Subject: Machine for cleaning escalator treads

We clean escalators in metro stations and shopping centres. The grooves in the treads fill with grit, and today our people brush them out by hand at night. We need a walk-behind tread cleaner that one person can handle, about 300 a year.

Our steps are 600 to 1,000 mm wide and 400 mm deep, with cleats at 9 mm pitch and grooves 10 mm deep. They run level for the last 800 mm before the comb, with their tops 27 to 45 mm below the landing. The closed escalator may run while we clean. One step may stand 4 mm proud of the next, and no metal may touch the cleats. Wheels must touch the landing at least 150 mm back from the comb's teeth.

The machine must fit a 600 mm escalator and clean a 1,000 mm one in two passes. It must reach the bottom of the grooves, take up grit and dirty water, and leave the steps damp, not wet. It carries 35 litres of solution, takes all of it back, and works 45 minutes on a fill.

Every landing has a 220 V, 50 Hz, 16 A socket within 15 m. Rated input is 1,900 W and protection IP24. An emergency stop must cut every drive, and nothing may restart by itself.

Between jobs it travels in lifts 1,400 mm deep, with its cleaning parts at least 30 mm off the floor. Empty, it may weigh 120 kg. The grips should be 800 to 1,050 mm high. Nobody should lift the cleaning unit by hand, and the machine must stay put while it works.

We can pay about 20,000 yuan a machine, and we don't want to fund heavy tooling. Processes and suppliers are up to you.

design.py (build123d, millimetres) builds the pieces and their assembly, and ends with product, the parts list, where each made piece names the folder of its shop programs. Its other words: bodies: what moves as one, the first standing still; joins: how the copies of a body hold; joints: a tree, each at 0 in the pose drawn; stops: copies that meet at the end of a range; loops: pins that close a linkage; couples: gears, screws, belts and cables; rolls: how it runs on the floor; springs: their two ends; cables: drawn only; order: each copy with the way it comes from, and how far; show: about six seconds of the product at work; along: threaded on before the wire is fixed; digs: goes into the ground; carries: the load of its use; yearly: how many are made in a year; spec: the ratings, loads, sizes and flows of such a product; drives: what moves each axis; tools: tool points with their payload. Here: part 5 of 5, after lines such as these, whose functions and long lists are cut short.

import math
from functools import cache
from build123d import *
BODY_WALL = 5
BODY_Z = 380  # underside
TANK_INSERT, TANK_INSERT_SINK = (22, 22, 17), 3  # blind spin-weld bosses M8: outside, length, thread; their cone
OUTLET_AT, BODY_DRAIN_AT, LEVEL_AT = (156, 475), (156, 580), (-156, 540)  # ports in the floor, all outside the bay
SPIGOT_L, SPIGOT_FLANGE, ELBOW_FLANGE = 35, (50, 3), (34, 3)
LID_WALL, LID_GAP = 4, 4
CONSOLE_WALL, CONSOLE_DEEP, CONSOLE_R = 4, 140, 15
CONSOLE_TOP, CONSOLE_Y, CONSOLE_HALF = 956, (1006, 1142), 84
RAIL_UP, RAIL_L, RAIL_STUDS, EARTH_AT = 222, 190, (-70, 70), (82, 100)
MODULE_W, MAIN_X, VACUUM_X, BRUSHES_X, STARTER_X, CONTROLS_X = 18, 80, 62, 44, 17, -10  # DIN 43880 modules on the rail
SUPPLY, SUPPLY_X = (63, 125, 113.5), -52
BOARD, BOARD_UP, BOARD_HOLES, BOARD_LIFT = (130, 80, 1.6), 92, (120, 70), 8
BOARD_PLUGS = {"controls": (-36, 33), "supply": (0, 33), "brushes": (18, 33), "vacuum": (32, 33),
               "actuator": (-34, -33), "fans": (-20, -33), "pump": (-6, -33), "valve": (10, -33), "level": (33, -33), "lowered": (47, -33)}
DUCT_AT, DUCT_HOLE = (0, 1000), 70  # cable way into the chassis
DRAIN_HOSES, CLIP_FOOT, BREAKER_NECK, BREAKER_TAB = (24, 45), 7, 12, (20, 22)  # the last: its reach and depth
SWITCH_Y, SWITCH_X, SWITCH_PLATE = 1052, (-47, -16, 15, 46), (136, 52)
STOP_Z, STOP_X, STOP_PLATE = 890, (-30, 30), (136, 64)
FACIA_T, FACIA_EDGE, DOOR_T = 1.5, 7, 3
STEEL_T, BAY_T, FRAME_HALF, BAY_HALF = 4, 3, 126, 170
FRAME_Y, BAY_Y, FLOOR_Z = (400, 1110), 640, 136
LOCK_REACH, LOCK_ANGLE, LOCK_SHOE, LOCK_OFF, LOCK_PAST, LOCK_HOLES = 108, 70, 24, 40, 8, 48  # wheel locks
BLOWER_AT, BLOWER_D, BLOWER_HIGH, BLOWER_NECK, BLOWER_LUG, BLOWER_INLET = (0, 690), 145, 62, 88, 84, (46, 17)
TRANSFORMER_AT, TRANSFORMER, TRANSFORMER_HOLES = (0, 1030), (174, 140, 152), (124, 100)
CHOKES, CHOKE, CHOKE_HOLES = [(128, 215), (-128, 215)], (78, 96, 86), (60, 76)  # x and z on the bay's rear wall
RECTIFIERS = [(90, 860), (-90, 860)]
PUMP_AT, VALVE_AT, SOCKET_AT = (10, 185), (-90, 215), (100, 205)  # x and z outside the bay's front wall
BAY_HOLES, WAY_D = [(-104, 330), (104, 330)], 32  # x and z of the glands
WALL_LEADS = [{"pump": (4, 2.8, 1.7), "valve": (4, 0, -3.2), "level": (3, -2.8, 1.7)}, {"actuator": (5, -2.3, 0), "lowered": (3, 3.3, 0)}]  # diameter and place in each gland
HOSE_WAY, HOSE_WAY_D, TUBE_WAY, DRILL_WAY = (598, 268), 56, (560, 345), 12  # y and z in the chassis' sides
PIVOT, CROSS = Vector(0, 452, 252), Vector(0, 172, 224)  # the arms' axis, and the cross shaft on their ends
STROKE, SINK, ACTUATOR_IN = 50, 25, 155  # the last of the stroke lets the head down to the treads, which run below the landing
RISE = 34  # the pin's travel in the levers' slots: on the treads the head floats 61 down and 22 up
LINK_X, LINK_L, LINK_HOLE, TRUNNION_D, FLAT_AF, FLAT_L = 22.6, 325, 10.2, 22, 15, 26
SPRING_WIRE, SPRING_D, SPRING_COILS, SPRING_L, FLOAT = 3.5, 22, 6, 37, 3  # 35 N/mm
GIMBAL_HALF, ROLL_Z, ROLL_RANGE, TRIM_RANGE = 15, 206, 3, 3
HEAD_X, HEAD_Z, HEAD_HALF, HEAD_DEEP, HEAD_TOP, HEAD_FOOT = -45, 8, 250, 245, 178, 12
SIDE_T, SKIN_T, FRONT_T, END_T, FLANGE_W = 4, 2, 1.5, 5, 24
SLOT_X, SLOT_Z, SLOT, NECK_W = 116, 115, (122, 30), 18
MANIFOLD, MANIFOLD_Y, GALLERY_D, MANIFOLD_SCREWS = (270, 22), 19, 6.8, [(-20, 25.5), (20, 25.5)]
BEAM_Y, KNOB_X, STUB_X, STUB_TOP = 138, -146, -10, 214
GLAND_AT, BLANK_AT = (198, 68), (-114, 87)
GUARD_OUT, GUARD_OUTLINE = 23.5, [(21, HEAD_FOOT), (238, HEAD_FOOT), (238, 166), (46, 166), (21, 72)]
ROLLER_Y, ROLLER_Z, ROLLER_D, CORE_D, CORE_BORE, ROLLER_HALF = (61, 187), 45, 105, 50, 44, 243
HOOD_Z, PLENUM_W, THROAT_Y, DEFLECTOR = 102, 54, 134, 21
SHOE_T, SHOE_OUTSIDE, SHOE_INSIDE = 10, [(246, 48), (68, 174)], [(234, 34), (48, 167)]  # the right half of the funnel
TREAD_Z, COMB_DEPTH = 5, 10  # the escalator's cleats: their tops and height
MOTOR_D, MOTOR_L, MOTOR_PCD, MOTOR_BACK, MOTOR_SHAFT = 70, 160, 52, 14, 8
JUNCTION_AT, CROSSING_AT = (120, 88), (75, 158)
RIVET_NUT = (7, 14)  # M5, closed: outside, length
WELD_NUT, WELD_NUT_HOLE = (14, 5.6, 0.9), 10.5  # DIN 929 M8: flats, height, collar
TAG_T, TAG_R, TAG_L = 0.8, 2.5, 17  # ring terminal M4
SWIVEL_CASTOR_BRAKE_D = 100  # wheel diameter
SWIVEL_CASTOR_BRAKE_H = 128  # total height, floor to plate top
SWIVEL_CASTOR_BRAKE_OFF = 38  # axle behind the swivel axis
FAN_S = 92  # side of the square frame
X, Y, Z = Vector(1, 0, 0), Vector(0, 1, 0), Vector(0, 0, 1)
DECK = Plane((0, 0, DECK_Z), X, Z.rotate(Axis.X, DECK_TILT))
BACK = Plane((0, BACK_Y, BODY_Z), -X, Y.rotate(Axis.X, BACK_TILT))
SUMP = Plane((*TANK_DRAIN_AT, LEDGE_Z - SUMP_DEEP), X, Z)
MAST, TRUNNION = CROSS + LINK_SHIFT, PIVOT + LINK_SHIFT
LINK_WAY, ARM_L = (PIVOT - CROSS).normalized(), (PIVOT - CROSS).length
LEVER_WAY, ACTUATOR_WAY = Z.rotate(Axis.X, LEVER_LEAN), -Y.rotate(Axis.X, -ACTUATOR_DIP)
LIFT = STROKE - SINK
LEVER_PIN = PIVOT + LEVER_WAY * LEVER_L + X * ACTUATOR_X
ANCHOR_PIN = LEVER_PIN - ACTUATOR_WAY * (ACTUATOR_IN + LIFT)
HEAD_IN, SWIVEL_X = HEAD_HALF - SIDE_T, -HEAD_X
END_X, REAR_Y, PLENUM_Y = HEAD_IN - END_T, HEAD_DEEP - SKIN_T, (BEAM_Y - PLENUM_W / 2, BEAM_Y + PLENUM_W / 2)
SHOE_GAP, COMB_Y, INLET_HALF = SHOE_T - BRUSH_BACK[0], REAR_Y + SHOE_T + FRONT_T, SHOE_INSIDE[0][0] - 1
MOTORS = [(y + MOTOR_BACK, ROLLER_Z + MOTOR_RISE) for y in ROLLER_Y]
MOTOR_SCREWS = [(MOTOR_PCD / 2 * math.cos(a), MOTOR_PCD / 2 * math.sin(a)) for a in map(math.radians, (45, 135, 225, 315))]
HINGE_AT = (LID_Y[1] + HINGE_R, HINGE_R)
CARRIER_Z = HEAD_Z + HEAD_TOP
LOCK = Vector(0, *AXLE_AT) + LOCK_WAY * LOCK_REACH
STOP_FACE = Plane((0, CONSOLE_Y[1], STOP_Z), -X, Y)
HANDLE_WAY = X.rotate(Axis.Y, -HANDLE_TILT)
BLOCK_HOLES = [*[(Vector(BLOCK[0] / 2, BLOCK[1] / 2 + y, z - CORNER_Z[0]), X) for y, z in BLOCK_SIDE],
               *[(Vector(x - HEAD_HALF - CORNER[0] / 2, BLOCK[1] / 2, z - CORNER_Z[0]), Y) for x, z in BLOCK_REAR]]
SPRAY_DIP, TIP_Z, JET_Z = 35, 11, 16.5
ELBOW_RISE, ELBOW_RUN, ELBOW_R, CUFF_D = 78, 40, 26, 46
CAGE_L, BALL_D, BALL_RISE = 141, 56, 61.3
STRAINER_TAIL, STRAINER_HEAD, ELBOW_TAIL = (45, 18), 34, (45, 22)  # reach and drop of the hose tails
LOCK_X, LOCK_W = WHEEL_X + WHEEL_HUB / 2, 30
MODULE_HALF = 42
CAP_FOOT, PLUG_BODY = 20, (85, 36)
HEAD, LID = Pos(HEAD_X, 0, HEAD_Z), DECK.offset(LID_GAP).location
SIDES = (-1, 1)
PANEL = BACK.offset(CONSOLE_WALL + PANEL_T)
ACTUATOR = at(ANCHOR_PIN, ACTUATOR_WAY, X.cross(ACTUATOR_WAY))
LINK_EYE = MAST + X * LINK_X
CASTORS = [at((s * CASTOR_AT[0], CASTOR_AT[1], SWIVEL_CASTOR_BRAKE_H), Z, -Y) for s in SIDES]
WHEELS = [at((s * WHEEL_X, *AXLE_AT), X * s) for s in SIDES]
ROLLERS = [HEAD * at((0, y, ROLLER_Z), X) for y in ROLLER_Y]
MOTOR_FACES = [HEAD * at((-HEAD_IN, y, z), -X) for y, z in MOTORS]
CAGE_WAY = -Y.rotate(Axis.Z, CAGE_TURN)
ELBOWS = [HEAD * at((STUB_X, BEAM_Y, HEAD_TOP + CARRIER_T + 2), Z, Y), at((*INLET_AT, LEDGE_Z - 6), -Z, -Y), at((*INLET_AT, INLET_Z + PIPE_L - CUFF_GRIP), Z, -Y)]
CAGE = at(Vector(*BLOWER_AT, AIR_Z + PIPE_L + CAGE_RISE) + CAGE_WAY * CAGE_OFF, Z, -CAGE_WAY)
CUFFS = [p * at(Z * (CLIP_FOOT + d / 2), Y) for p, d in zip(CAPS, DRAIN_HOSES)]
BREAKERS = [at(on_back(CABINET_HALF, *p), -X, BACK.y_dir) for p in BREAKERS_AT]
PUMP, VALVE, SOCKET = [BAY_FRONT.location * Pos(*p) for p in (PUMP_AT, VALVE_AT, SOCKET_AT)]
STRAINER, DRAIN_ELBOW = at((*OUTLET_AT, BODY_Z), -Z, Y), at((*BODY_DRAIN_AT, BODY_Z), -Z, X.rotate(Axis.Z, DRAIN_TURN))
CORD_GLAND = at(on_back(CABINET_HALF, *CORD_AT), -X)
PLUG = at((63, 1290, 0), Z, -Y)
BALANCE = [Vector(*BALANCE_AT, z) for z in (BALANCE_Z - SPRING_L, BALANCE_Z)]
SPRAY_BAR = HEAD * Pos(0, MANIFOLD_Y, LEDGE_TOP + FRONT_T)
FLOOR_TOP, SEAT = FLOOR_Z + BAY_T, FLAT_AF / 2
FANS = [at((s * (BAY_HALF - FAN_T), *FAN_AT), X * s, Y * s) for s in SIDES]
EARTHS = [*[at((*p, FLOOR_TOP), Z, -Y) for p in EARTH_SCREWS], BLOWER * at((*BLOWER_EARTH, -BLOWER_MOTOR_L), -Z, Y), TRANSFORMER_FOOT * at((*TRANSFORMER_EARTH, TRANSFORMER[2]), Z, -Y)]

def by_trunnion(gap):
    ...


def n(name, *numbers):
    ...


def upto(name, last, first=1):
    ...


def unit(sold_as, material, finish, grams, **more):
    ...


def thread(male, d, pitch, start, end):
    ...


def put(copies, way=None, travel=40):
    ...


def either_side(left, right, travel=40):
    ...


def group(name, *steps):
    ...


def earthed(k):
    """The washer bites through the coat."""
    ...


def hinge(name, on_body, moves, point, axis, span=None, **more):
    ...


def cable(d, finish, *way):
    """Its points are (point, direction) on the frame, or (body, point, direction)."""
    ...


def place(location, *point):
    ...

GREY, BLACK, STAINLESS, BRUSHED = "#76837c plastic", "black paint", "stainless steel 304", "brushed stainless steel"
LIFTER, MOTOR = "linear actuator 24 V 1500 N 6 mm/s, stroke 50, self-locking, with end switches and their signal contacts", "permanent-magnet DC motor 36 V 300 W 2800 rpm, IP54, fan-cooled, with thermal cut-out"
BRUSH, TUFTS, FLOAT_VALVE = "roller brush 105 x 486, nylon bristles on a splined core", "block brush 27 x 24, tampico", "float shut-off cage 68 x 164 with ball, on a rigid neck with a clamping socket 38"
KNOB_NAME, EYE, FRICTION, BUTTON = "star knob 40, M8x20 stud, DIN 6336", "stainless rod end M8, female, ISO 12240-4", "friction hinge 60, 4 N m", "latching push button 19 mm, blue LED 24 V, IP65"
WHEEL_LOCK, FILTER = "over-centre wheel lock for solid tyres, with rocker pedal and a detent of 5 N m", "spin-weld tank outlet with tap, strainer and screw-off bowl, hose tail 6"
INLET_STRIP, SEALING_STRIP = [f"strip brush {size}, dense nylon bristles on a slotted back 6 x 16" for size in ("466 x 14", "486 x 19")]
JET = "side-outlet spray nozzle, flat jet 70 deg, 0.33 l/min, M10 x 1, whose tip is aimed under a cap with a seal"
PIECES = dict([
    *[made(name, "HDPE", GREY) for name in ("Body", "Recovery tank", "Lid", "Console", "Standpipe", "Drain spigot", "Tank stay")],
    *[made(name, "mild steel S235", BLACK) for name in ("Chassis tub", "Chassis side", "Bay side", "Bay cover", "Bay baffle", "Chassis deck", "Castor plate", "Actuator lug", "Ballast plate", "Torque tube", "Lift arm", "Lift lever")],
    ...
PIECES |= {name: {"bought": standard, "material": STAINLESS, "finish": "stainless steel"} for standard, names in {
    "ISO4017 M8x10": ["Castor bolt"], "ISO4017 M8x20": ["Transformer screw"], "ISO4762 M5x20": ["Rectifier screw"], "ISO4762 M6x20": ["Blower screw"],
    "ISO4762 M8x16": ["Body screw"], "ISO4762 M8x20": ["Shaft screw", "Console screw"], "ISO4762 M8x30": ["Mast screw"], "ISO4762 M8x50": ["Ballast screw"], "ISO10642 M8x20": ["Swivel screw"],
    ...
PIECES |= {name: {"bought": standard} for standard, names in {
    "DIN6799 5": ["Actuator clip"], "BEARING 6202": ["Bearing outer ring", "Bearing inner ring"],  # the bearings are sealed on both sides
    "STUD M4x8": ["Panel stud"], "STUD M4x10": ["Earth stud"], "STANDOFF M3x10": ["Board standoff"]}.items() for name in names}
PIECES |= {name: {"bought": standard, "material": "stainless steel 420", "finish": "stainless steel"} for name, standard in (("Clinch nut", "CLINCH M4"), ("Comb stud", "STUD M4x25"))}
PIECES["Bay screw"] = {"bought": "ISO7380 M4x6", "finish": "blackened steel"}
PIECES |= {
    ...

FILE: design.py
    "Roll screw": unit("shoulder screw 8 x 6, M6", STAINLESS, "stainless steel", 10, threads=[thread(True, 6, 1, Z * -6, Z * -16)]),
    "Star knob": unit(KNOB_NAME, "PA6", "black plastic", 16.5), "Knob stud": unit(KNOB_NAME, STAINLESS, "stainless steel", 13.6, threads=[thread(True, 8, 1.25, Z * 0, Z * -20)]),
    **{name: unit("weld nut DIN 929 M8", material, finish, 6, threads=[thread(False, 8, 1.25, Z * -WELD_NUT[2], Z * WELD_NUT[1])])
       for name, material, finish in (("Weld nut", STAINLESS, "stainless steel"), ("Ballast nut", "steel", BLACK))},
    **{name: unit(f"grommet {bore} for a hole of {hole} in a wall of {wall}", "rubber", "black rubber", grams)
       for name, bore, hole, wall, grams in (("Hose grommet", 26, 32, 4, 5), ("Waste grommet", 50, 56, 4, 8), ("Duct grommet", 64, 70, 7, 12))},
    "Grommet": unit("grommet 8 for a hole of 12", "rubber", "black rubber", 1), "Blanking plug": unit("blind grommet for a hole of 12 in a wall of 2", "rubber", "black rubber", 0.6),
    "Head gland": unit("cable gland M16, IP68", "PA6", "white plastic", 8, threads=[thread(True, 16, 1.5, Z * 0, Z * -8)]),
    "Cord gland": unit("cable gland M16 with cord grip, IP68", "PA6", "black plastic", 8, threads=[thread(True, 16, 1.5, Z * 0, Z * -8)]),
    "Gland nut": unit("lock nut M16 x 1.5", "PA6", "grey plastic", 2, threads=[thread(False, 16, 1.5, Z * 0, Z * 5)]),
    "Junction block": unit("gel-filled terminal block, 4 poles, 25 A", "PA6", "grey plastic", 35),
    "Nozzle": unit(JET, "PP", "black plastic", 2, threads=[thread(True, 10, 1, Z * 0, Z * -8), thread(True, 12, 1, Z * 5, Z * TIP_Z)]), "Nozzle tip": unit(JET, "PP", "black plastic", 0.7),
    "Nozzle cap": unit(JET, "PP", "black plastic", 0.8, threads=[thread(False, 12, 1, Z * 6, Z * (TIP_Z + 1.5))]), "Port seal": unit("flat sealing ring DIN 7603 10 x 14 x 1.5, polyamide", "PA6", "black plastic", 0.13),
    "Bar plug": unit("screw plug DIN 908 M10 x 1", STAINLESS, "stainless steel", 7.5, threads=[thread(True, 10, 1, Z * 0, Z * -8)]),
    "Inlet barb": unit("hose tail 6, M10 x 1", STAINLESS, "stainless steel", 20, threads=[thread(True, 10, 1, Z * 0, Z * -8)]),
    **{name: unit("knurled thumb screw DIN 464 M5x12", STAINLESS, "stainless steel", 15, threads=[thread(True, 5, 0.8, Z * 0, Z * -12)]) for name in ("Thumb screw", "Idler screw")},
    "Shoe spacer": unit("spacer sleeve 4.3 x 8 x 4", STAINLESS, "stainless steel", 1.1), "Pulley spacer": unit("spacer sleeve 15 x 20 x 4.5", STAINLESS, "stainless steel", 4.8),
    "Corner block": unit(TUFTS, "PP", "#c9b896 plastic", 35, threads=[thread(False, 4, 0.7, p, p - way * 12) for p, way in BLOCK_HOLES]),
    "Corner bristles": unit(TUFTS, "bristle", "#c9a060 felt", 6),
    "Inlet brush": unit(INLET_STRIP, "PVC", "black plastic", 60), "Inlet bristles": unit(INLET_STRIP, "bristle", "black felt", 14),
    "Sealing brush": unit(SEALING_STRIP, "PVC", "black plastic", 63), "Sealing bristles": unit(SEALING_STRIP, "bristle", "black felt", 20),
    "Lip seal": unit("shaft seal 20 x 30 x 7, NBR", "rubber NBR", "black rubber", 5), "Plug pin": unit("spring pin ISO 8752 4x40", "stainless spring steel 301", "stainless steel", 2.5),
    "Roller core": unit(BRUSH, "PP", "black plastic", 205), "Roller bristles": unit(BRUSH, "bristle", "black felt", 450),
    "Drive key": unit("parallel key DIN 6885 A 5x5x10", "steel C45", "steel", 1.8),
    "Roller pulley": unit("timing pulley HTD 5M-15, 40 teeth, without hub, bore 15 with keyway", "aluminium", "aluminium", 110),
    "Motor pulley": unit("timing pulley HTD 5M-15, 16 teeth, flanged, without hub, bore 8", "aluminium", "aluminium", 18, threads=[thread(False, 4, 0.7, X * 4, X * 10)]),
    "Belt": unit("timing belt HTD 335-5M-15", "rubber", "black rubber", 20, flexible=True),
    "Motor stator": unit(MOTOR, "steel", "black paint", 1500, threads=[thread(False, 5, 0.8, (*p, 0), (*p, -10)) for p in MOTOR_SCREWS]), "Motor rotor": unit(MOTOR, "steel", "steel", 800),
    "Guard post": unit("hexagon standoff M4 x 22, male and female", STAINLESS, "stainless steel", 6,
                       threads=[thread(True, 4, 0.7, Z * 0, Z * -6), thread(False, 4, 0.7, Z * (GUARD_OUT - FRONT_T), Z * (GUARD_OUT - FRONT_T - 10))]),
    "Hose elbow": unit("elbow cuff for a vacuum hose 38", "rubber EPDM", "black rubber", 65),
    **{name: unit(f"blind rivet nut M5, countersunk, closed end, for a wall of {wall}", STAINLESS, "stainless steel", 2.8, set=True, threads=[thread(False, 5, 0.8, Z * 0, Z * (1.5 - RIVET_NUT[1]))])
       for name, wall in (("Deck rivet nut", BODY_WALL), ("Small rivet nut", LID_WALL))},
    "Tank insert": unit("blind spin-weld boss 22 x 22, flush, with brass insert M8", "HDPE", "white plastic", 15, threads=[thread(False, 8, 1.25, Z * 0, Z * -TANK_INSERT[2])]),
    "Outlet strainer": unit(FILTER, "HDPE", "black plastic", 40, threads=[thread(True, 30, 2, Z * (STRAINER_HEAD - 8), Z * STRAINER_HEAD)]),
    "Strainer bowl": unit(FILTER, "PC", "clear", 15, threads=[thread(False, 30, 2, Z * 0, Z * 8)]), "Drain elbow": unit("spin-weld elbow, hose tail 20", "HDPE", "black plastic", 10),
    "Level switch": unit("reed float switch 24 V, 0.5 A, screwed from outside into its spin-weld boss", "HDPE", "white plastic", 20),
    "Relief valve": unit("vacuum relief valve, opens at 10 kPa, bore 26, on a spin-weld boss", "HDPE", "white plastic", 25), "Lid buffer": unit("push-in rubber buffer 14 x 4, for a hole of 6", "rubber", "black rubber", 1),
    "Mouth seal": unit("edge seal with a soft lip, 12 high when free, for a wall of 6, joined to a ring", "rubber EPDM", "black rubber", 90),
    "Cover gasket": unit("self-adhesive closed-cell EPDM foam tape 20 x 6", "foam", "black foam", 16), "Pipe nipple": unit("rubber nipple 46 for a pipe of 38", "rubber EPDM", "black rubber", 12),
    "Float cage": unit(FLOAT_VALVE, "PP", "white plastic", 132), "Float ball": unit(FLOAT_VALVE, "PP", "white plastic", 12), "Foam filter": unit("filter sleeve 68 x 115", "foam", "dark grey foam", 5),
    "Hinge base": unit(FRICTION, "zinc", "black paint", 55), "Hinge flap": unit(FRICTION, "zinc", "black paint", 45),
    "Bar pin": unit("grooved pin ISO 8740 8x50", STAINLESS, "stainless steel", 20), "Grip": unit("flanged grip for a tube of 25", "rubber", "black rubber", 55),
    "Lift toggle": unit("sealed toggle switch (on)-off-(on), 24 V 3 A, bush M6 with O-ring, IP67", "steel", "chrome", 6, threads=[thread(True, 6, 0.75, Z * -FACIA_T, Z * 7)]),
    "Toggle nut": unit("panel nut M6 x 0.75", "brass", "chrome", 0.4, threads=[thread(False, 6, 0.75, Z * 0, Z * 2)]),
    "Lit button": unit(BUTTON, STAINLESS, "stainless steel", 18, threads=[thread(True, 19, 1, Z * 0, Z * -12)]), "Button lens": unit(BUTTON, "PC", "#2f7bff plastic", 1),
    "Button nut": unit("panel nut M19 x 1", "brass", "chrome", 3, threads=[thread(False, 19, 1, Z * 0, Z * 3)]),
    "Stop button": unit("emergency stop 22 mm, mushroom 40, 1 NC, 24 V 6 A", "PA6", "red plastic", 55, threads=[thread(True, 22, 1, Z * 0, Z * -12)]),

    "Key switch": unit("key switch 22 mm, off-on-(start), 2 NO, 24 V 6 A", "PA6", "black plastic", 60, threads=[thread(True, 22, 1, Z * 0, Z * -12)]),
    "Fixing ring": unit("fixing ring M22 x 1", "PA6", "black plastic", 2, threads=[thread(False, 22, 1, Z * 0, Z * 6)]),
    "Mains plug": unit("mains plug GB 1002, 250 V 16 A, earthed, with a 30 mA residual-current trip and its test and reset buttons", "PVC", "black plastic", 150),
    "Drain cap": unit("drain hose cuff 24 with tethered cap", "rubber EPDM", "black rubber", 40), "Hose clip": unit("spring clip for a hose of 24", "PA6", "black plastic", 3),
    "Waste cap": unit("cuff for a drain hose 38 x 45, with tethered cap", "rubber EPDM", "black rubber", 75), "Waste clip": unit("spring clip for a hose of 45", "PA6", "black plastic", 5),
    "Earth lock washer": unit("serrated lock washer DIN 6798 A4", "spring steel", "zinc steel", 0.2), "DIN rail": unit("top-hat rail EN 60715, 190 long", "steel", "zinc steel", 60),
    **{name: unit("thermal circuit breaker 13 A, 250 V AC or 50 V DC, push to reset, neck M12", "PA6", "black plastic", 14, threads=[thread(True, BREAKER_NECK, 1, Z * -CONSOLE_WALL, Z * 6)]) for name in ("Mains breaker", "Motor breaker")},
    "Breaker boot": unit("splash boot with nut M12 x 1 for a reset button, IP64", "PVC", "black plastic", 4, threads=[thread(False, BREAKER_NECK, 1, Z * 0, Z * 5)]),
    "Main contactor": unit("modular contactor 25 A, 2 poles and an auxiliary contact, coil 24 V", "PA6", "light grey plastic", 135),
    "Load contactor": unit("modular contactor 25 A, 2 poles, coil 24 V", "PA6", "light grey plastic", 135),
    "Soft starter": unit("soft starter for transformer loads, 230 V 6 A, with a ramp of 2 s and a current limit", "PA6", "light grey plastic", 150),
    "Power supply": unit("rail power supply 230 V to 24 V 10 A 240 W, 15 A for 3 s", "aluminium", "aluminium", 1030)}

HEAD_WALLS = ["Front hood-1", "Rear hood-1", "Plenum-1", "Plenum wall-1", "Rear wall-1"]
HEAD_FRAME = ["Drive plate-1", "End plate-1", *HEAD_WALLS, "Front post-1", "Duct-1", "Hose stub-1", *upto("Weld nut", 2)]
CLINCHED = {"Front hood-1": upto("Clinch nut", 8), "Rear wall-1": upto("Comb stud", 9) + upto("Clinch nut", 12, 9), "Plenum-1": ["Clinch nut-13"],
            "Electrics panel-1": [*upto("Panel stud", 2), "Earth stud-1", *upto("Board standoff", 5)]}
ON_RAIL = ["Main contactor-1", *upto("Load contactor", 3), "Soft starter-1", "Power supply-1"]
BODIES = {
    "frame": ["Chassis tub-1"],
    "arms": ["Torque tube-1", *upto("Pivot bush", 2), *upto("Lift arm", 2), *upto("Lift lever", 2), "Cross shaft-1", *upto("Shaft washer", 2), *upto("Shaft screw", 2), *upto("Gimbal clip", 2)],
    "actuator": ["Actuator housing-1"], "rod": ["Actuator rod-1"], "pin": ["Actuator pin-2", "Actuator clip-2", *n("Pin washer", 3, 4), *upto("Slide block", 2)],
    "trunnion": ["Trunnion-1", *upto("Trunnion clip", 2), *upto("Spring washer", 2), "Link spring-1", "Balance spring-1"],
    "link": ["Link rod-1", "Rod end-1", "Link lock nut-1", "Link tube-1", "Link sleeve-1", *upto("Spring seat", 2), *upto("Spring nut", 2)],
    "gimbal": ["Gimbal block-1", *upto("Gimbal bush", 2), *upto("Roll screw", 2), "Mast washer-1", "Mast screw-1", "Rod end ball-1", "Balance arm-1", *upto("Balance screw", 2), "Spring pilot-2"],
    "carrier": ["Carrier-1", *upto("Carrier lug", 2), *upto("Roll bush", 2), "Spring pilot-1", "Balance spring-2"],
    "head": [*HEAD_FRAME, "Gland nut-1", "Hose elbow-1", *[copy for name, count in {
        "Swivel bush": 1, "Swivel screw": 1, "Knob washer": 1, "Star knob": 1, "Knob stud": 1, "Idler plate": 1, "Idler pin": 2, "Grommet": 2, "Idler screw": 2, "Top cover": 1, "Cover screw": 9, "Head gland": 1,
        "Blanking plug": 1, "Junction block": 1, "Junction screw": 1, "Glide bar": 2, "Glide washer": 6, "Glide screw": 6, "Sealing brush": 1, "Sealing bristles": 1, "Clamp strip": 1, "Comb stud": 9, "Comb nut": 9, "Clinch nut": 13,
        "Shoe frame": 1, "Shoe plate": 1, "Shoe spacer": 5, "Inlet brush": 1, "Inlet bristles": 1, "Finger guard": 1, "Finger guard screw": 3, "Bar pad": 1, "Tray end": 1, "Front panel": 1, "Front screw": 6,
        "Blue strip": 1, "Strip screw": 5, "Strip nut": 5, "Spray bar": 1, "Port seal": 5, "Bar plug": 2, "Nozzle": 2, "Nozzle tip": 2, "Nozzle cap": 2, "Inlet barb": 1, "Bar screw": 2, "Debris tray": 1, "Tray face": 1, "Tray handle": 1,
        "Thumb screw": 1, "Corner holder": 1, "Corner bracket": 1, "Bracket screw": 2, "Corner block": 1, "Corner bristles": 1, "Block screw": 4, "Bearing housing": 4, "Housing screw": 12, "Bearing outer ring": 4,
        "Bearing clip": 4, "Lip seal": 4, "Motor stator": 2, "Motor baffle": 2, "Motor screw": 8, "Belt": 2, "Guard post": 4, "Belt cover": 1, "Guard screw": 4}.items() for copy in upto(name, count)]],
    "lid": ["Lid-1", *upto("Hinge flap", 2), *upto("Hinge screw", 8, 5), *upto("Small rivet nut", 4), "Relief valve-1", *upto("Lid buffer", 2)],
    "ball": ["Float ball-1"]}

CENTRED = {"float": 0, "rise": 0}  # where the head's weight keeps the actuator's pin, and its two springs the top link
JOINTS = [
    {"name": "stroke", "type": "slide", "on": "actuator", "moves": "rod", "at": list(LEVER_PIN), "axis": list(-ACTUATOR_WAY), "range": [-SINK, LIFT], "after": CENTRED},
    hinge("actuator swing", "frame", "actuator", ANCHOR_PIN, X, after=CENTRED),
    hinge("lift", "frame", "arms", PIVOT, -X, after=CENTRED),
    {"name": "rise", "type": "slide", "on": "arms", "moves": "pin", "at": list(LEVER_PIN), "axis": list(ACTUATOR_WAY), "range": [0, RISE], "after": {"stroke": -SINK, "float": 0}, "holds_by": "load"},
    hinge("pitch", "arms", "gimbal", CROSS, X, after=CENTRED),
    hinge("link swing", "frame", "trunnion", TRUNNION, -X, after=CENTRED),
    {"name": "float", "type": "slide", "on": "trunnion", "moves": "link", "at": list(TRUNNION + X * LINK_X), "axis": list(LINK_WAY), "range": [-FLOAT, FLOAT], "after": {"stroke": LIFT, "rise": 0}},
    hinge("tilt", "gimbal", "carrier", (0, BEAM_Y, ROLL_Z), Y, [-ROLL_RANGE, ROLL_RANGE], after={"stroke": LIFT, **CENTRED}),
    hinge("trim", "carrier", "head", (0, BEAM_Y, CARRIER_Z), Z, [-TRIM_RANGE, TRIM_RANGE], holds_by=["Knob washer-1", "Carrier-1"]),
    hinge("lid", "frame", "lid", DECK.from_local_coords((0, *HINGE_AT)), -X, [0, 90], holds_by=["Hinge base-1", "Hinge flap-1"]),
    {"name": "shut-off", "type": "slide", "on": "frame", "moves": "ball", "at": list(CAGE.position), "axis": list(Z), "range": [0, BALL_RISE], "holds_by": "load"}]
JOINS = [
    *[["Chassis tub-1", copy, "weld"] for copy in (*upto("Chassis side", 2), *upto("Bay side", 2), "Chassis deck-1", "Castor plate-1", *upto("Actuator lug", 2), *upto("Ballast nut", 4))],
    *[["Chassis deck-1", copy, "weld"] for copy in upto("Chassis side", 2) + upto("Bay side", 2)], *[["Bay baffle-1", copy, "weld"] for copy in ("Chassis tub-1", *upto("Bay side", 2))],
    *[["Torque tube-1", copy, "weld"] for copy in upto("Lift arm", 2) + upto("Lift lever", 2)],
    *[["Carrier-1", copy, "weld"] for copy in (*upto("Carrier lug", 2), "Spring pilot-1")], ["Balance arm-1", "Spring pilot-2", "weld"],
    *[[plate, copy, "weld"] for plate in HEAD_FRAME[:2] for copy in HEAD_WALLS], ["End plate-1", "Front post-1", "weld"], *[["End plate-1", copy, "press"] for copy in upto("Idler pin", 2)],
    *[["Plenum-1", copy, "weld"] for copy in ("Front hood-1", "Plenum wall-1", "Duct-1", "Hose stub-1", *upto("Weld nut", 2))],
    *[[piece, copy, "weld"] for piece in ("Rear hood-1", "Duct-1") for copy in ("Plenum wall-1", "Rear wall-1")], ["Duct-1", "Hose stub-1", "weld"],
    ["Tray face-1", "Debris tray-1", "weld"], ["Tray end-1", "Debris tray-1", "weld"], ["Tray face-1", "Tray handle-1", "weld"],
    *[["Body-1", copy, "weld"] for copy in ("Drain elbow-1", "Outlet strainer-1", "Level switch-1", *upto("Tank insert", 8), *upto("Tank stay", 4))],
    *[["Recovery tank-1", copy, "weld"] for copy in ("Drain spigot-1", *upto("Standpipe", 2))], ["Lid-1", "Relief valve-1", "weld"],
    *[["Actuator pin-2", copy, "press"] for copy in upto("Slide block", 2)], ["Console cover-1", "Cover gasket-1", "glue"], *[[f"Motor stator-{k}", f"Motor baffle-{k}", "glue"] for k in (1, 2)],
    ["Hose clip-1", "Drain cap-1", "clamp"], ["Waste clip-1", "Waste cap-1", "clamp"],
    *[[seat, f"{bush}-{k}", "press"] for seat, bush in (("Torque tube-1", "Pivot bush"), ("Gimbal block-1", "Gimbal bush"), ("Carrier-1", "Roll bush")) for k in (1, 2)],
    *[[f"Chassis side-{k}", f"Trunnion bush-{k}", "press"] for k in (1, 2)],
    *[[f"Bearing housing-{k}", f"{name}-{k}", "press"] for k in range(1, 5) for name in ("Bearing outer ring", "Lip seal")],
    *[["Body-1", copy, "stake"] for copy in upto("Deck rivet nut", 4)],  # rivet nuts are set by pulling
    *[["Lid-1", copy, "stake"] for copy in upto("Small rivet nut", 4)], *[["Console-1", copy, "stake"] for copy in upto("Small rivet nut", 22, 5)], ["Handlebar-1", "Bar pin-1", "press"],
    *[[sheet, copy, "press"] for sheet, copies in CLINCHED.items() for copy in copies],
    *[["Handlebar-1", copy, "press"] for copy in upto("Grip", 2)],
    ["Hose stub-1", "Hose elbow-1", "press"], *[["Standpipe-1", copy, "press"] for copy in n("Hose elbow", 2, 3)],
    ["Standpipe-2", "Float cage-1", "clamp"], ["Float cage-1", "Foam filter-1", "press"], ["Blower-1", "Pipe nipple-1", "press"],
    *[[shaft_, f"{name} clip-{k}", "snap"] for shaft_, name in (("Axle-1", "Axle"), ("Trunnion-1", "Trunnion"), ("Cross shaft-1", "Gimbal")) for k in (1, 2)],
    *[[f"Bearing housing-{k}", f"Bearing clip-{k}", "snap"] for k in range(1, 5)], *[[f"Roller shaft-{k}", f"Pulley clip-{k}", "snap"] for k in (1, 2)],
    ["Corner block-1", "Corner bristles-1", "press"], *[[f"{name} brush-1", f"{name} bristles-1", "crimp"] for name in ("Inlet", "Sealing")],
    ["Body-1", "Filler cap-1", "rests"], ["Body-1", "Recovery tank-1", "rests"],
    *[["DIN rail-1", copy, "snap"] for copy in ON_RAIL]]
STOPS = [{"joint": "float", "at": s * FLOAT, "between": [f"Spring seat-{k}", f"Spring washer-{k}"]} for s, k in ((1, 1), (-1, 2))]
STOPS += [{"joint": "rise", "at": end, "between": ["Slide block-1", "Lift lever-1"]} for end in (0, RISE)]
STOPS += [{"joint": "tilt", "at": s * ROLL_RANGE, "between": ["Carrier lug-1", "Cross shaft-1"]} for s in SIDES]
STOPS += [{"joint": "trim", "at": s * TRIM_RANGE, "between": ["Knob stud-1", "Carrier-1"]} for s in SIDES]
COUPLES, DRIVES = [], [{"joint": "stroke", "by": ["Actuator housing-1", "Actuator rod-1"], "rated": 1500, "peak": 2000, "speed": 6, "brake": True}]

for k, name in enumerate(("front", "rear"), 1):
    pair = (2 * k - 1, 2 * k)
    BODIES[f"{name} roller"] = [*[f"{piece}-{k}" for piece in ("Roller shaft", "Roller core", "Roller bristles", "Drive key", "Pulley spacer", "Roller pulley", "Pulley clip", "Brush screw")],
                                *n("Drive plug", *pair), *n("Plug pin", *pair), *n("Bearing inner ring", k, k + 2)]
    BODIES[f"{name} rotor"] = [f"{piece}-{k}" for piece in ("Motor rotor", "Motor pulley", "Pulley screw")]
    JOINTS += [hinge(f"{name} roller", "head", f"{name} roller", ROLLERS[k - 1].position, X), hinge(f"{name} rotor", "head", f"{name} rotor", MOTOR_FACES[k - 1].position, X)]
    JOINS += [[f"Roller shaft-{k}", copy, "press"] for copy in (f"Bearing inner ring-{k}", *n("Plug pin", *pair))]
    COUPLES.append({"follows": f"{name} rotor", "drive": f"{name} roller", "between": [f"Motor pulley-{k}", f"Roller pulley-{k}"], "belt": f"Belt-{k}"})
    DRIVES.append({"joint": f"{name} roller", "by": [f"Motor stator-{k}", f"Motor rotor-{k}"], "rated": 2.5, "peak": 6, "speed": 6700})

for k, name in enumerate(("left", "right"), 1):
    castor = CASTORS[k - 1]
    BODIES |= {f"{name} wheel": [f"Wheel {piece}-{k}" for piece in ("centre", "tread", "bearing")],
               f"{name} fork": [f"Castor fork-{k}"], f"{name} castor wheel": [f"Castor wheel-{k}"], f"{name} pedal": [f"Castor pedal-{k}"], f"{name} lock": [f"Lock lever-{k}"], f"{name} fan": [f"Fan rotor-{k}"]}
    JOINTS += [hinge(f"{name} wheel", "frame", f"{name} wheel", WHEELS[k - 1].position, X), hinge(f"{name} swivel", "frame", f"{name} fork", castor.position, Z),
               hinge(f"{name} castor wheel", f"{name} fork", f"{name} castor wheel", place(castor, -SWIVEL_CASTOR_BRAKE_OFF, 0, SWIVEL_CASTOR_BRAKE_D / 2 - SWIVEL_CASTOR_BRAKE_H), X),
               hinge(f"{name} brake", f"{name} fork", f"{name} pedal", place(castor, -58, 0, -23), -X, [0, 15], holds_by=[f"Castor fork-{k}", f"Castor pedal-{k}"]),
               hinge(f"{name} lock", "frame", f"{name} lock", LOCK + X * SIDES[k - 1] * LOCK_X, -X, [0, LOCK_OFF + LOCK_PAST], holds_by=[f"Lock base-{k}", f"Lock lever-{k}"]),
               hinge(f"{name} fan", "frame", f"{name} fan", FANS[k - 1].position, X)]

OUT = BACK.z_dir
ORDER = [
    put("Chassis tub-1"), put(upto("Ballast nut", 4), -Y), put(upto("Chassis side", 2), -Y), *either_side("Bay side-1", "Bay side-2"), put("Castor plate-1", -Z), put(upto("Actuator lug", 2), -Y), put("Bay baffle-1", Z, 80), put("Chassis deck-1", Z),
    put(["Pump gland-1", "Actuator gland-1"], -Y, 15), *either_side("Hose grommet-1", ["Hose grommet-2", "Waste grommet-1"], 15),
    *[{"put": [f"Wall nut-{k}"], "path": [[0, 200, 0], [s * 150, 0, 0]]} for k, s in enumerate(SIDES, 1)],
    *[{"put": [f"Fan frame-{k}", f"Fan rotor-{k}"], "path": [[-s * 10, 0, 20], [0, 190, 0], [s * 100, 0, 0]]} for k, s in enumerate(SIDES, 1)],
    *either_side("Grille-1", "Grille-2"), *either_side(upto("Fan screw", 4), upto("Fan screw", 8, 5)), put(n("Grille", 3, 4), Y), put(upto("Grille screw", 8), Y),
    put("Head socket-1", -Y), {"put": ["Socket nut-1"], "path": [[0, 200, 0], [150, 0, 0]]},
    *[put([f"Castor {piece}-{k}" for piece in ("top", "fork", "wheel", "pedal")], -Z) for k in (1, 2)], put(upto("Castor bolt", 8), -Z, 12),
    put("Axle-1", X, 420), *either_side("Wheel washer-1", "Wheel washer-2", 80),
    *either_side(BODIES["left wheel"], BODIES["right wheel"], 80), *either_side("Wheel washer-3", "Wheel washer-4"), *either_side("Axle clip-1", "Axle clip-2"),
    *either_side(*[[f"Lock base-{k}", f"Lock lever-{k}"] for k in (1, 2)], 70), put(n("Lock screw", 1, 2), X, 20), put(n("Lock screw", 3, 4), -X, 20),
    group("transformer", put("Transformer-1"), *[put(copy, Z) for copy in earthed(5)]), group("blower", put("Blower-1"), *[put(copy, -Z) for copy in earthed(4)]),
    {"put": ["@transformer"], "path": [[0, 0, 25], [0, -125, 0], [300, 0, 0]]}, put(upto("Transformer screw", 4), -Z, 25),
    *[{"put": [f"Choke-{k}"], "path": [[0, -130, 0], [x, 0, 0]]} for k, (x, _) in enumerate(CHOKES, 1)], put(upto("Choke screw", 8), Y),
    *[{"put": [copy], "path": [[0, 0, 40], [-250, 0, 0]]} for k in (1, 2, 3) for copy in earthed(k)],
    *[{"put": [f"{name}-{k}"], "path": [[0, 0, 40], [1.5 * x, 0, 0]]} for name in ("Rectifier", "Rectifier screw") for k, (x, _) in enumerate(RECTIFIERS, 1)],
    put(upto("Rectifier nut", 2), -Z, 12), put(["Pump-1", "Valve-1"], -Y, 250), put([*upto("Pump screw", 4), *upto("Valve screw", 2)], -Y, 250),
    put("Blower gasket-1", Z), put("@blower", Z, 110), put([*upto("Blower screw", 2), "Pipe nipple-1"], Z),
    *[{"put": [f"Blower nut-{k}"], "path": [[0, 0, -50], [0, 140, 0], [s * 120, 0, 0]]} for k, s in enumerate(SIDES, 1)],
    put("Trunnion-1", X, 300), *either_side("Trunnion bush-1", "Trunnion bush-2"), *either_side("Trunnion clip-1", "Trunnion clip-2"),
    group("top link", put("Link rod-1"), put("Link lock nut-1", -LINK_WAY), put(["Rod end-1", "Rod end ball-1"], -LINK_WAY),
          *[put(copy, LINK_WAY, 300) for copy in ("Spring nut-1", "Link tube-1", "Spring seat-1", "Link spring-1", "Link sleeve-1", "Spring washer-1")]),
    put("@top link", -LINK_WAY, 300),
    *[{"put": [copy], "path": [list(LINK_WAY * travel), [0, 0, 25], [0, -50, 0], [0, 0, 100]]} for copy, travel in (("Spring washer-2", 59), ("Balance spring-1", 57), ("Spring seat-2", 55), ("Spring nut-2", 22))],
    group("arms", put("Torque tube-1"), put("Lift lever-1", X, 80), put("Lift lever-2", X, 80), *either_side("Slide block-1", "Slide block-2"), *either_side("Lift arm-1", "Lift arm-2"), *either_side("Pivot bush-1", "Pivot bush-2"),
          put("Pivot shaft-1", X, 300)),
    put("@arms", -Y, 200), *either_side("Shaft washer-3", "Shaft washer-4"), *either_side("Shaft screw-3", "Shaft screw-4"),
    put(["Actuator housing-1", "Actuator rod-1"], Z, 120), put(upto("Pin washer", 4), Z),
    {"put": upto("Actuator pin", 2), "path": [[-45, 0, 0], [0, -50, 0], [0, 0, 100]]}, put(upto("Actuator clip", 2), Z, 12),
    *[group(f"housing {k}", put(f"Bearing housing-{k}"), put([f"Bearing outer ring-{k}", f"Bearing inner ring-{k}"], X * s), put(f"Bearing clip-{k}", X * s), put(f"Lip seal-{k}", -X * s))
      for k, s in ((1, -1), (2, -1), (3, 1), (4, 1))],
    *[group(f"roller {k}", put(f"Roller shaft-{k}"), *either_side(f"Drive plug-{2 * k - 1}", f"Drive plug-{2 * k}", 100), put(n("Plug pin", 2 * k - 1, 2 * k), Y, 60),
            put([f"Roller core-{k}", f"Roller bristles-{k}"], X, 520), put(f"Brush screw-{k}", Y)) for k in (1, 2)],
    group("spray bar", put("Spray bar-1"), put(upto("Port seal", 2), -Z), *[put([f"Nozzle-{k}", f"Nozzle tip-{k}", f"Nozzle cap-{k}"], -Z) for k in (1, 2)], put("Port seal-3", Z), put("Inlet barb-1", Z),
          *either_side("Port seal-4", "Port seal-5"), *either_side("Bar plug-1", "Bar plug-2")),
    group("front", put("Front panel-1"), put("Blue strip-1", Y), put("Clamp strip-1", Y), put(upto("Strip screw", 5), -Y), put(upto("Strip nut", 5), Y), put("Bar pad-1", Z),
          put("@spray bar", Z), put(upto("Bar screw", 2), -Z)),
    group("cover", put("Top cover-1"), put(["Head gland-1", "Blanking plug-1"], Z), put("Gland nut-1", -Z)),
    group("tray", put("Debris tray-1"), put("Tray end-1", -X), put("Tray face-1", X), put("Tray handle-1", HANDLE_WAY)),
    group("corner", put("Corner holder-1"), put(["Corner block-1", "Corner bristles-1"], -Z, 70), put(upto("Block screw", 2), X),
          put("Corner bracket-1", Y), put(n("Block screw", 3, 4), Y)),
    group("front hood", put("Front hood-1"), put(upto("Clinch nut", 7), Y, 15), put("Clinch nut-8", -Z, 15)),
    group("rear wall", put("Rear wall-1"), put(CLINCHED["Rear wall-1"], -Y, 30)), group("duct", put("Duct-1"), put("Hose stub-1", Z)),
    group("beam", put("Plenum-1"), put([*upto("Weld nut", 2), "Clinch nut-13"], -Z, 90), put("@duct", -Z, 120), put("Plenum wall-1", Y, 100)),
    group("end", put("End plate-1"), put("Front post-1", -Y), put(upto("Idler pin", 2), X)),
    group("head", put("Drive plate-1"), put("@front hood", X), put("Rear hood-1", X), put("@beam", Z, 90), put("@rear wall", Y), put("@end", X), put("Grommet-1", -Y, 15), put("Grommet-2", Y, 15),
          put("Finger guard-1", Z, 90), put(upto("Finger guard screw", 3), -Y),
          *[put(copies, Y) for copies in ("Shoe frame-1", ["Inlet brush-1", "Inlet bristles-1"], upto("Shoe spacer", 5), "Shoe plate-1", ["Sealing brush-1", "Sealing bristles-1"], upto("Comb nut", 9))],
          *[{"put": [f"Motor stator-{k}", f"Motor rotor-{k}"], "path": [[30, 0, 0], [0, 0, 90]]} for k in (1, 2)], put(upto("Motor screw", 8), -X), put(upto("Motor baffle", 2), Z, 90),
          put("Junction block-1", Z, 100), put("Junction screw-1", Z, 100),
          put(["@housing 1"], -X), put(["@housing 2"], -X), put(upto("Housing screw", 6), -X), put("@roller 1", X, 540), put("@roller 2", X, 540),
          put("Idler plate-1", X), put(upto("Idler screw", 2), X), put("@housing 3", X), put("@housing 4", X), put(upto("Housing screw", 12, 7), X),
          put(upto("Pulley spacer", 2), -X), {"put": upto("Drive key", 2), "path": [[0, 4, 0], [-30, 0, 0]]}, put(upto("Roller pulley", 2) + upto("Motor pulley", 2), -X), put(upto("Pulley clip", 2), -X), put(upto("Pulley screw", 2), Y, 15),
          {"put": upto("Belt", 2), "in_place": "wound"},  # slipped on while the motors are slack
          *either_side("Glide bar-1", "Glide bar-2"), *either_side(upto("Glide washer", 3), upto("Glide washer", 6, 4)), *either_side(upto("Glide screw", 3), upto("Glide screw", 6, 4)),
          put(upto("Guard post", 4), -X), put("Belt cover-1", -X), put(upto("Guard screw", 4), -X),
          put("@cover", Z, 60), put(upto("Cover screw", 4), -Y), put(upto("Cover screw", 8, 5), Y), put("Cover screw-9", Z), put("@front", -Y, 60), put(upto("Front screw", 6), -Y),
          put("@tray", X, 520), put("Thumb screw-1", X), put("@corner", X), put(upto("Bracket screw", 2), X),
          group("carrier", put("Carrier-1"), put([*upto("Carrier lug", 2), "Spring pilot-1"], Z), put("Roll bush-1", Y, 10), put("Roll bush-2", -Y, 10)),
          put("@carrier", Z, 60), put("Swivel bush-1", Z), put("Swivel screw-1", Z), put("Knob washer-1", Z), put(["Star knob-1", "Knob stud-1"], Z), put("Hose elbow-1", Z),
          group("gimbal", put("Gimbal block-1"), *either_side("Gimbal bush-1", "Gimbal bush-2")),
          put("@gimbal", Z, 60), put("Roll screw-1", -Y, 20), put("Roll screw-2", Y, 20), put("Cross shaft-1", X, 240), put(upto("Gimbal clip", 2), Z, 20),
          put("Balance spring-2", Z), group("balance", put("Balance arm-1"), put("Spring pilot-2", -Z)), put("@balance", Z), put(upto("Balance screw", 2), Z)),
    put("@head", -Y, 300), *either_side("Shaft washer-1", "Shaft washer-2"), *either_side("Shaft screw-1", "Shaft screw-2"), put("Mast washer-1", Z, 30), put("Mast screw-1", X), put("Head plug-1", -Y, 20),
    group("body", put("Body-1"), put(upto("Tank insert", 4), -Z), put(upto("Tank insert", 8, 5), OUT), put(n("Tank stay", 1, 2), X, 60), put(n("Tank stay", 3, 4), -X, 60),
          put(["Outlet strainer-1", "Strainer bowl-1"], -Z), put(["Drain elbow-1", "Level switch-1"], -Z, 90), put(upto("Deck rivet nut", 4), DECK.z_dir)),
    put("@body", Z, 200), put(upto("Body screw", 4), -Z, 270), put(upto("Floor plug", 2), -Z, 15),
    group("tank", put("Recovery tank-1"), put([*upto("Standpipe", 2), "Drain spigot-1"], -Z, 400), put("Hose elbow-2", -Z), put("Hose elbow-3", Z, 160), put("Mouth seal-1", DECK.z_dir),
          group("cage", put(["Float cage-1", "Float ball-1"]), put("Cage screw-1", -CAGE_WAY), put("Cage nut-1", CAGE_WAY, 10), put("Foam filter-1", -Z, 130)), put("@cage", Z, 200)),
    put("@tank", Z, 500), put("Filler cap-1", Z, 12),
    group("lid", put("Lid-1"), put(upto("Small rivet nut", 4), DECK.y_dir), put(["Relief valve-1", *upto("Lid buffer", 2)], -DECK.z_dir, 15)),
    put("@lid", DECK.z_dir, 160), *[put([f"Hinge base-{k}", f"Hinge flap-{k}"], DECK.y_dir) for k in (1, 2)], put(upto("Hinge screw", 4), DECK.z_dir), put(upto("Hinge screw", 8, 5), DECK.y_dir),
    group("switches", put("Switch plate-1"), put("Lift toggle-1", -Z), put("Toggle nut-1", Z), *[put([f"Lit button-{k}", f"Button lens-{k}"], Z) for k in (1, 2, 3)], put(upto("Button nut", 3), -Z)),
    group("stop", put("Stop plate-1"), put(["Stop button-1", "Key switch-1"], Y, 60), put(upto("Fixing ring", 2), -Y, 50)),
    group("console", put("Console-1"), put(upto("Small rivet nut", 12, 5), OUT), put(upto("Small rivet nut", 16, 13), Z), put(upto("Small rivet nut", 20, 17), Y),
          put(n("Small rivet nut", 21, 22), X), put("Handlebar-1", X, 320), put("Bar pin-1", Z, 60), *either_side("Grip-1", "Grip-2", 130),
          put("@switches", Z), put("@stop", Y, 60), put(upto("Plate screw", 4), Z), put(upto("Plate screw", 8, 5), Y), put("Cord gland-1", -X), {"put": ["Gland nut-2"], "path": [[60, 0, 0], list(OUT * 130)]},
          {"put": ["Mains breaker-1", *upto("Motor breaker", 2)], "path": [[60, 0, 0], list(OUT * 130)]}, put(upto("Breaker boot", 3), -X),
          put(["Hose clip-1", "Waste clip-1"], X), put(upto("Hanger screw", 2), X), put(["Drain cap-1", "Waste cap-1"], X, 60)),
    put("@console", Y, 200), {"put": ["Duct grommet-1"], "path": [[0, 0, 100], [0, 120, 0]]},
    group("electrics", put("Electrics panel-1"), put(CLINCHED["Electrics panel-1"], -OUT), put(["DIN rail-1", "Earth lock washer-1"], OUT), put([*upto("Stud nut", 2), "Earth nut-1"], OUT),
          *[put(copy, OUT) for copy in ON_RAIL], put("Relay board-1", OUT), put(upto("Board screw", 5), OUT)),
    put("@electrics", OUT, 160), put(upto("Console screw", 4), OUT, 160),
    group("door", put("Console cover-1"), put("Cover gasket-1", -OUT)), put("@door", OUT), put(upto("Door screw", 8), OUT),
    *either_side("Bay cover-1", "Bay cover-2"), *either_side(upto("Bay screw", 6), upto("Bay screw", 12, 7)), put("Ballast plate-1", Y), put("Ballast plate-2", Y), put(upto("Ballast screw", 4), Y, 70), put("Mains plug-1", Z)]

UP = BACK.y_dir
CORD, EARTH = "black rubber", "#9acd32 plastic"


def inside(x, up, out):
    return PANEL.from_local_coords((x, up, out))


def terminal(x, side, out=36):
    """On the top (side 1) or the underside (-1) of a device on the rail."""
    return inside(x, RAIL_UP + side * MODULE_HALF, out)


def block(name):
    """The mouth of a terminal block on the board."""
    x, y = BOARD_PLUGS[name]
    return inside(x, BOARD_UP + y + math.copysign(4, y), BOARD_LIFT + BOARD[2] + 4)


def jumper(d, a, b, way):
    span = b - a
    return cable(d, CORD, (a, way), ((a + b) / 2 + way * min(span.length / 2, 30), span.normalized()), (b, -way))


def on_head(x, y, z, way):
    return "head", place(HEAD, x, y, z), way


def duct(x, y, way=-1):
    return Vector(DUCT_AT[0] + x, DUCT_AT[1] + y, BODY_Z), Z * way


def through(name):
    """Forward over the baffle and out through a gland of the bay's front wall."""
    (u, v), (_, x, z) = next((p, leads[name]) for p, leads in zip(BAY_HOLES, WALL_LEADS) if name in leads)
    return [((u + x, y, v + z), -Y) for y in (800, BAY_Y - 25)]


def tab(k, side):
    """On the top (side 1) or the underside (-1) of a breaker."""
    return place(BREAKERS[k], side * BREAKER_TAB[0], 0, -BREAKER_TAB[1])


def supply(x, side):
    return inside(SUPPLY_X + x, RAIL_UP + side * SUPPLY[1] / 2, 90)


def tag(k, way=1):
    """Where a lead leaves (way 1) or enters (-1) an earth tag."""
    return place(EARTHS[k - 1], TAG_L, 0, TAG_R + 0.5), EARTHS[k - 1].x_axis.direction * way


def up_neck(name, x, end, way):
    """From the board's upper edge over the rail, beside the supply, and up the console's neck."""
    return [(block(name), UP), (inside(-10, 152, 55), OUT + UP * 0.3), (inside(-10, 205, 92), UP), (inside(-10, 280, 95), UP), (inside(-0.7 * x, 350, 100), UP), (end, way)]


# 220 V 8.6 A from the plug, which holds the 30 mA residual-current trip: mains cord, 3 x 1.5, to the 13 A mains breaker. All three breakers are reset from outside.
# Earth: from the cord to the panel's stud, on to the supply and the chassis, and from screws of their own in the chassis to blower and transformer.
# 220 V from the breaker: the 24 V supply, and the main contactor, which feeds the vacuum contactor (blower, 3.6 A) and the brush contactor (soft starter and transformer, 4.6 A).
# 42 V 23 A from the transformer: for each roller motor (36 V, 10.4 A mean, 11.4 A rms) a rectifier, a 5 mH choke and a 13 A breaker, then socket, plug, head cable, 4 x 1.5,
# and junction block; the rear motor's leads are crossed, and each motor has its thermal cut-out. The soft starter brings the rollers up in 2 s.
# 24 V 10 A from the supply (4 A running, 9.5 A while the actuator starts), through a load contactor to the board. Stop button and key switch carry only the coils of this and the main contactor: the stop cuts every drive.
# The main contactor's auxiliary contact bridges the key's start contact, so nothing starts again until the key is turned.
# Board, behind a slow 6.3 A fuse: relays K1 and K2 reverse the actuator (2.5 A); Q1 drives pump and valve (1.1 A), Q2 and Q3 the coils of the vacuum and brush contactors; both fans (0.25 A) run while the key is on.
# Inputs: the toggle (lift), three lit buttons (vacuum, brushes, pump), the level switch, which stops the pump when the tank runs dry,
# and the actuator's end contact, which lets the brushes run only while the head is let down.
# Tubes and drain hoses have a clip at each end, and the cord is 20 m long
CABLES = [
    cable(45, "black rubber", ("head", place(ELBOWS[0], ELBOW_RUN, 0, ELBOW_RISE), Y), (place(ELBOWS[1], ELBOW_RUN, 0, ELBOW_RISE), Y)),  # suction hose
    cable(8, "clear", (place(STRAINER, STRAINER_TAIL[0], 0, STRAINER_TAIL[1]), Y), ((FRAME_HALF + STEEL_T, *TUBE_WAY), -X), ((FRAME_HALF - 4, *TUBE_WAY), -X), ((92, 556, 305), (-0.3, -0.25, -1)),  # solution tubes
          ((62, 520, 240), (-1, 0, -0.5)), (place(PUMP, 18, 48, 88), Y)),
    cable(8, "clear", (place(PUMP, -18, 48, 88), -Y), ((-40, 525, 222), (-1, 0, -0.6)), ((-84, 575, 158), (-0.2, 1, -0.4)), (place(VALVE, 0, -36, 15), Z)),
    cable(8, "clear", (place(VALVE, 0, 36, 15), Z), ((-84, 590, 286), (0.2, -1, 0)), ((-24, 480, 292), -Y), on_head(21, 200, 270, -Y), on_head(18, 95, 274, (-0.1, -1, 0)),
          ("head", place(SPRAY_BAR, 0, 0, MANIFOLD[1] + 34), -Z)),
    *[cable(d, "black rubber", *way, (place(cuff, 0, 0, -CAP_FOOT), cuff.z_axis.direction)) for d, cuff, way in zip(DRAIN_HOSES, CUFFS, (  # drain hoses
        [(place(DRAIN_ELBOW, ELBOW_TAIL[0], 0, ELBOW_TAIL[1]), DRAIN_ELBOW.x_axis.direction), ((212, 700, 352), Y), ((212, 880, 350), (-0.05, 1, 0.15)), ((178, 975, 480), (-0.25, 0, 1))],
        [(SUMP.from_local_coords((0, 0, -SPIGOT_L)), -SUMP.z_dir), ((-20, 602, 350), (0, 0.15, -1)), ((-2, 608, 302), (1, 0.05, -1.15)), ((46, 606, 277), (1, -0.1, -0.22)), ((FRAME_HALF + STEEL_T, *HOSE_WAY), X),
         ((190, 622, HOSE_WAY[1]), X + Y), ((214, 682, HOSE_WAY[1]), Y), ((214, 910, HOSE_WAY[1] - 6), Y), ((200, 1035, 420), (-0.15, -0.05, 1))]))],
    cable(9, CORD, (place(PLUG, 0, -PLUG_BODY[0], PLUG_BODY[1] / 2), -X), ((-90, 1290, 70), (-0.3, 0, 1)), ((-160, 1270, 380), (-0.2, -0.15, 1)), ((-200, 1230, 531), (0, -0.4, 1)), ((-187, 1140, 665), (0, -1, 0.5)), ((-192, 965, 686), -Y), (place(CORD_GLAND, 0, 0, 25), X),
          (place(CORD_GLAND, 0, 0, -8), X), (inside(97, 268, 36), -UP), (tab(0, 1), -UP)),
    cable(3, EARTH, (place(CORD_GLAND, 0, 0, -8), X), (inside(100, 268, 18), -UP), (inside(100, 140, 18), -UP), (inside(EARTH_AT[0], EARTH_AT[1] + 4, 3), -UP)),
    cable(3, EARTH, (inside(EARTH_AT[0] - 4, EARTH_AT[1], 3), X + OUT), (inside(55, 105, 38), X), (inside(-40, 120, 75), X + UP * 0.5 + OUT * 0.5), (supply(-12, -1), UP)),
    cable(3, EARTH, (inside(EARTH_AT[0], EARTH_AT[1] - 4, 3), -UP + OUT * 0.5), duct(-26, -4), ((-35, 940, 320), (-0.2, -1, -0.6)), ((-40, 870, 190), -Z), tag(1, -1)),
    cable(3, EARTH, tag(2), ((0, 770, 195), Z), tag(4, -1)), cable(3, EARTH, tag(3), ((30, 875, 190), Z), tag(5, -1)),
    cable(5, CORD, (tab(0, -1), -UP), (inside(96, 112, 42), X), (terminal(MAIN_X, -1, 44), UP)), cable(5, CORD, (terminal(MAIN_X, -1, 36), -UP), (inside(20, 135, 75), X), (supply(10, -1), UP)),
    jumper(5, terminal(MAIN_X, 1, 44), terminal(VACUUM_X, 1, 12), UP), jumper(5, terminal(MAIN_X, 1, 44), terminal(BRUSHES_X, 1, 44), UP),
    jumper(5, terminal(BRUSHES_X, -1, 44), terminal(STARTER_X - 9, -1, 44), -UP),
    cable(7, CORD, (terminal(VACUUM_X, -1, 44), -UP), (inside(40, 80, 55), -UP), duct(-20, 10), ((-20, 920, 325), -Y), ((0, BLOWER_AT[1] + BLOWER_NECK / 2, 330), -Y)),
    cable(7, CORD, (terminal(STARTER_X + 9, -1, 36), -UP), (inside(15, 80, 65), -UP), duct(-6, 22), ((-6, DUCT_AT[1] + 22, FLOOR_TOP + TRANSFORMER[2]), -Z)),
    *[cable(7, CORD, ((x * 0.35, TRANSFORMER_AT[1] - TRANSFORMER[1] / 2, 215), -Y), ((x * 0.92, y - 9, FLOOR_TOP + 22), -Z)) for x, y in RECTIFIERS],
    *[cable(7, CORD, ((x, y + 9, FLOOR_TOP + 22), Z), ((u, FRAME_Y[1] - BAY_T - CHOKE[2], v), Y)) for (x, y), (u, v) in zip(RECTIFIERS, CHOKES)],
    *[cable(7, CORD, ((x, 1060, z + CHOKE[1] / 2), Z), ((x * 0.5, 1040, 330), (-x, -40, 10)), duct(end, 22, 1), (inside(70, 65, 30 * k + 45), UP - X), (tab(k, -1), UP))
      for (x, z), end, k in zip(CHOKES, (10, -16), (2, 1))],
    *[cable(7, CORD, (tab(k, 1), UP), (inside(80, 203, out), X), (inside(47, 170, out), -UP), (inside(-x, 60, out - 15), -UP), duct(15 + x, 10), ((65 + x, 930, 305), (0.5, -1, -0.2)),
            ((SOCKET_AT[0] + x, 780, 235), (0, -1, -0.4)), (place(SOCKET, x, 0, -14), -Y)) for k, out, x in ((1, 90, -5), (2, 100, 5))],
    cable(8, CORD, (place(SOCKET, 0, 0, 59), -Y), ((98, 515, 250), (0, -1, 1)), ((93, 455, 294), -Y), on_head(138, 225, 272, -Y),
          on_head(180, 115, 284, (0.6, -1, 0)), on_head(*GLAND_AT, 215, -Z), on_head(*GLAND_AT, 150, -Z), on_head(145, JUNCTION_AT[1], HOOD_Z + 9, -X)),
    cable(6, CORD, on_head(95, JUNCTION_AT[1] - 8, HOOD_Z + 9, -X), on_head(MOTOR_L - HEAD_IN, *MOTORS[0], -X)),
    cable(6, CORD, on_head(120, JUNCTION_AT[1] - 17, HOOD_Z + 9, -Y), on_head(97, 50, 135, (-0.7, 0, 0.7)), *[on_head(CROSSING_AT[0], y, CROSSING_AT[1], Y) for y in (100, 174)],
          on_head(45, MOTORS[1][0], 135, (-1, 0, -0.4)), on_head(-15, MOTORS[1][0], 128, -X), on_head(MOTOR_L - HEAD_IN, *MOTORS[1], -X)),
    *[cable(d, CORD, (block(name), -UP), duct(22, y), ((65, 920, 325), (0.5, -1, 0)), *through(name), ((104, 592, 311), (-0.3, -0.4, -1)), ((87, 586, 300), (-1, 0, 0.1)), ("actuator", place(ACTUATOR, 30, 0, 29), -ACTUATOR.x_axis.direction))
      for d, name, y in ((5, "actuator", -6), (3, "lowered", -13))],
    cable(4, CORD, (block("pump"), -UP), duct(6, -20), ((-45, 910, 325), (-0.5, -1, 0)), *through("pump"), ((-56, 564, 250), (0.3, -0.3, -1)), ((-15, 556, 182), (1, 0, -0.5)), (place(PUMP, 0, -10, 58), Y)),
    cable(4, CORD, (block("valve"), -UP), duct(-6, -20), ((-55, 915, 330), (-0.5, -1, 0)), *through("valve"), ((-106, 560, 265), (0, -0.2, -1)), (place(VALVE, 0, 0, 60), Y)),
    cable(3, CORD, (block("level"), -UP), duct(-16, -16), ((-65, 920, 335), (-0.5, -1, 0)), *through("level"), ((-106, 580, 342), -Y), ((4 - FRAME_HALF, *TUBE_WAY), -X), ((-FRAME_HALF - 8, *TUBE_WAY), -X), ((*LEVEL_AT, BODY_Z - 12), Z)),
    *[cable(3, CORD, (block("fans"), -UP), duct(5 * s, -8), ((50 * s, 925, 310), (s, -2, -1)), ((135 * s, 810, 215), (0.3 * s, -1, -0.5)), (place(fan, s * FAN_S / 2, 0, 2), -Y)) for s, fan in zip(SIDES, FANS)],
    *[cable(3.5, CORD, (block(name), UP), (terminal(x, -1, 24), UP)) for name, x in (("vacuum", VACUUM_X), ("brushes", BRUSHES_X))],
    cable(5, CORD, (supply(10, 1), UP), (inside(-24, 318, 66), -X - OUT), (terminal(CONTROLS_X, 1, 44), -UP)), cable(5, CORD, (block("supply"), UP), (terminal(CONTROLS_X, -1, 36), UP)),
    *[cable(4, CORD, *up_neck("controls", x, (x, SWITCH_Y, CONSOLE_TOP - deep), Z)) for x, deep in zip(SWITCH_X, (14, 32.5, 32.5, 32.5))],

    cable(5, CORD, (supply(10, 1), UP), (inside(-32, 360, 95), UP + OUT * 0.4), (STOP_FACE.from_local_coords((STOP_X[0], -5, FACIA_T - 45)), Y)),
    jumper(5, *[STOP_FACE.from_local_coords((x, 4, FACIA_T - 45)) for x in STOP_X], -Y),
    cable(4, CORD, (terminal(MAIN_X, 1, 24), UP), (inside(30, 335, 85), UP + OUT * 0.6), (STOP_FACE.from_local_coords((STOP_X[1] + 5, 0, FACIA_T - 45)), Y)),
    cable(4, CORD, (terminal(CONTROLS_X, 1, 24), UP), (inside(10, 335, 85), UP + OUT * 0.6), (STOP_FACE.from_local_coords((STOP_X[1], -5, FACIA_T - 45)), Y))]

product = {
    "name": "Escalator tread cleaner", "yearly": 300, "pieces": PIECES, "bodies": BODIES, "joins": JOINS, "joints": JOINTS, "stops": STOPS, "couples": COUPLES, "drives": DRIVES,
    "loops": [{"between": ["rod", "pin"], "at": list(LEVER_PIN), "axis": list(X)}, {"between": ["link", "gimbal"], "at": list(LINK_EYE), "axis": list(X)}],
    "springs": [*[{"copy": copy, "from": ["trunnion", list(near.position)], "to": ["link", list(far.position)]}
                  for copy, near, far in zip(("Link spring-1", "Balance spring-1"), by_trunnion(SEAT + 2), by_trunnion(SEAT + 2 + SPRING_L))],
                {"copy": "Balance spring-2", "from": ["carrier", list(BALANCE[0])], "to": ["gimbal", list(BALANCE[1])]}],
    "rolls": {"along": list(-Y), "wheels": [[f"{name} {wheel}", f"{copy}-{k}"] for k, name in enumerate(("left", "right"), 1) for wheel, copy in (("wheel", "Wheel tread"), ("castor wheel", "Castor wheel"))]},
    "digs": [*upto("Roller bristles", 2), "Inlet bristles-1", "Sealing bristles-1", "Corner bristles-1"],  # into the treads' grooves
    "tools": [{"on": "Front hood-1", "at": list(place(HEAD, 0, sum(ROLLER_Y) / 2, TREAD_Z)), "payload_kg": 1}],  # 0.4 kg of grit in the tray, and the water in brushes and shoe
    "cables": CABLES, "order": ORDER,
    "show": [{"move": {"stroke": LIFT, **CENTRED}, "seconds": 1}, {"move": {"roll": 150}, "seconds": 0.9}, {"move": {"stroke": 0, **CENTRED}, "seconds": 1},
             {"move": {"stroke": -SINK, "rise": SINK, "float": 0}, "seconds": 0.4}, {"move": {"front roller": 1080, "rear roller": -1080}, "seconds": 1.8, "steady": True},
             {"move": {"stroke": 0, **CENTRED}, "seconds": 0.4}, {"move": {"stroke": LIFT, "lid": 80, **CENTRED}, "seconds": 1.1}],
    "carries": [{"on": ["Recovery tank-1"], "newtons": 350}],  # 35 litres
    "spec": {"volts": 220, "watts": 1900, "ip": 24, "work": [{"drive": "stroke", "by": "motor", "out": "lift", "travel": 23, "newtons": 80000, "rated": 1500}],
             "flows": [{"of": "water", "bar": 3, "in": list(place(SPRAY_BAR, 0, 0, MANIFOLD[1] + 30)), "out": list(place(SPRAY_BAR, s * SLOT_X, 0, -13)), "bore": 3} for s in SIDES]
             + [{"of": "air", "in": list(place(HEAD, SWIVEL_X, REAR_Y + SHOE_T - SHOE_GAP / 2, HEAD_FOOT + 2)), "out": list(place(ELBOWS[0], ELBOW_RUN - 5, 0, ELBOW_RISE)), "bore": 3}],
             "grams": 112000}}
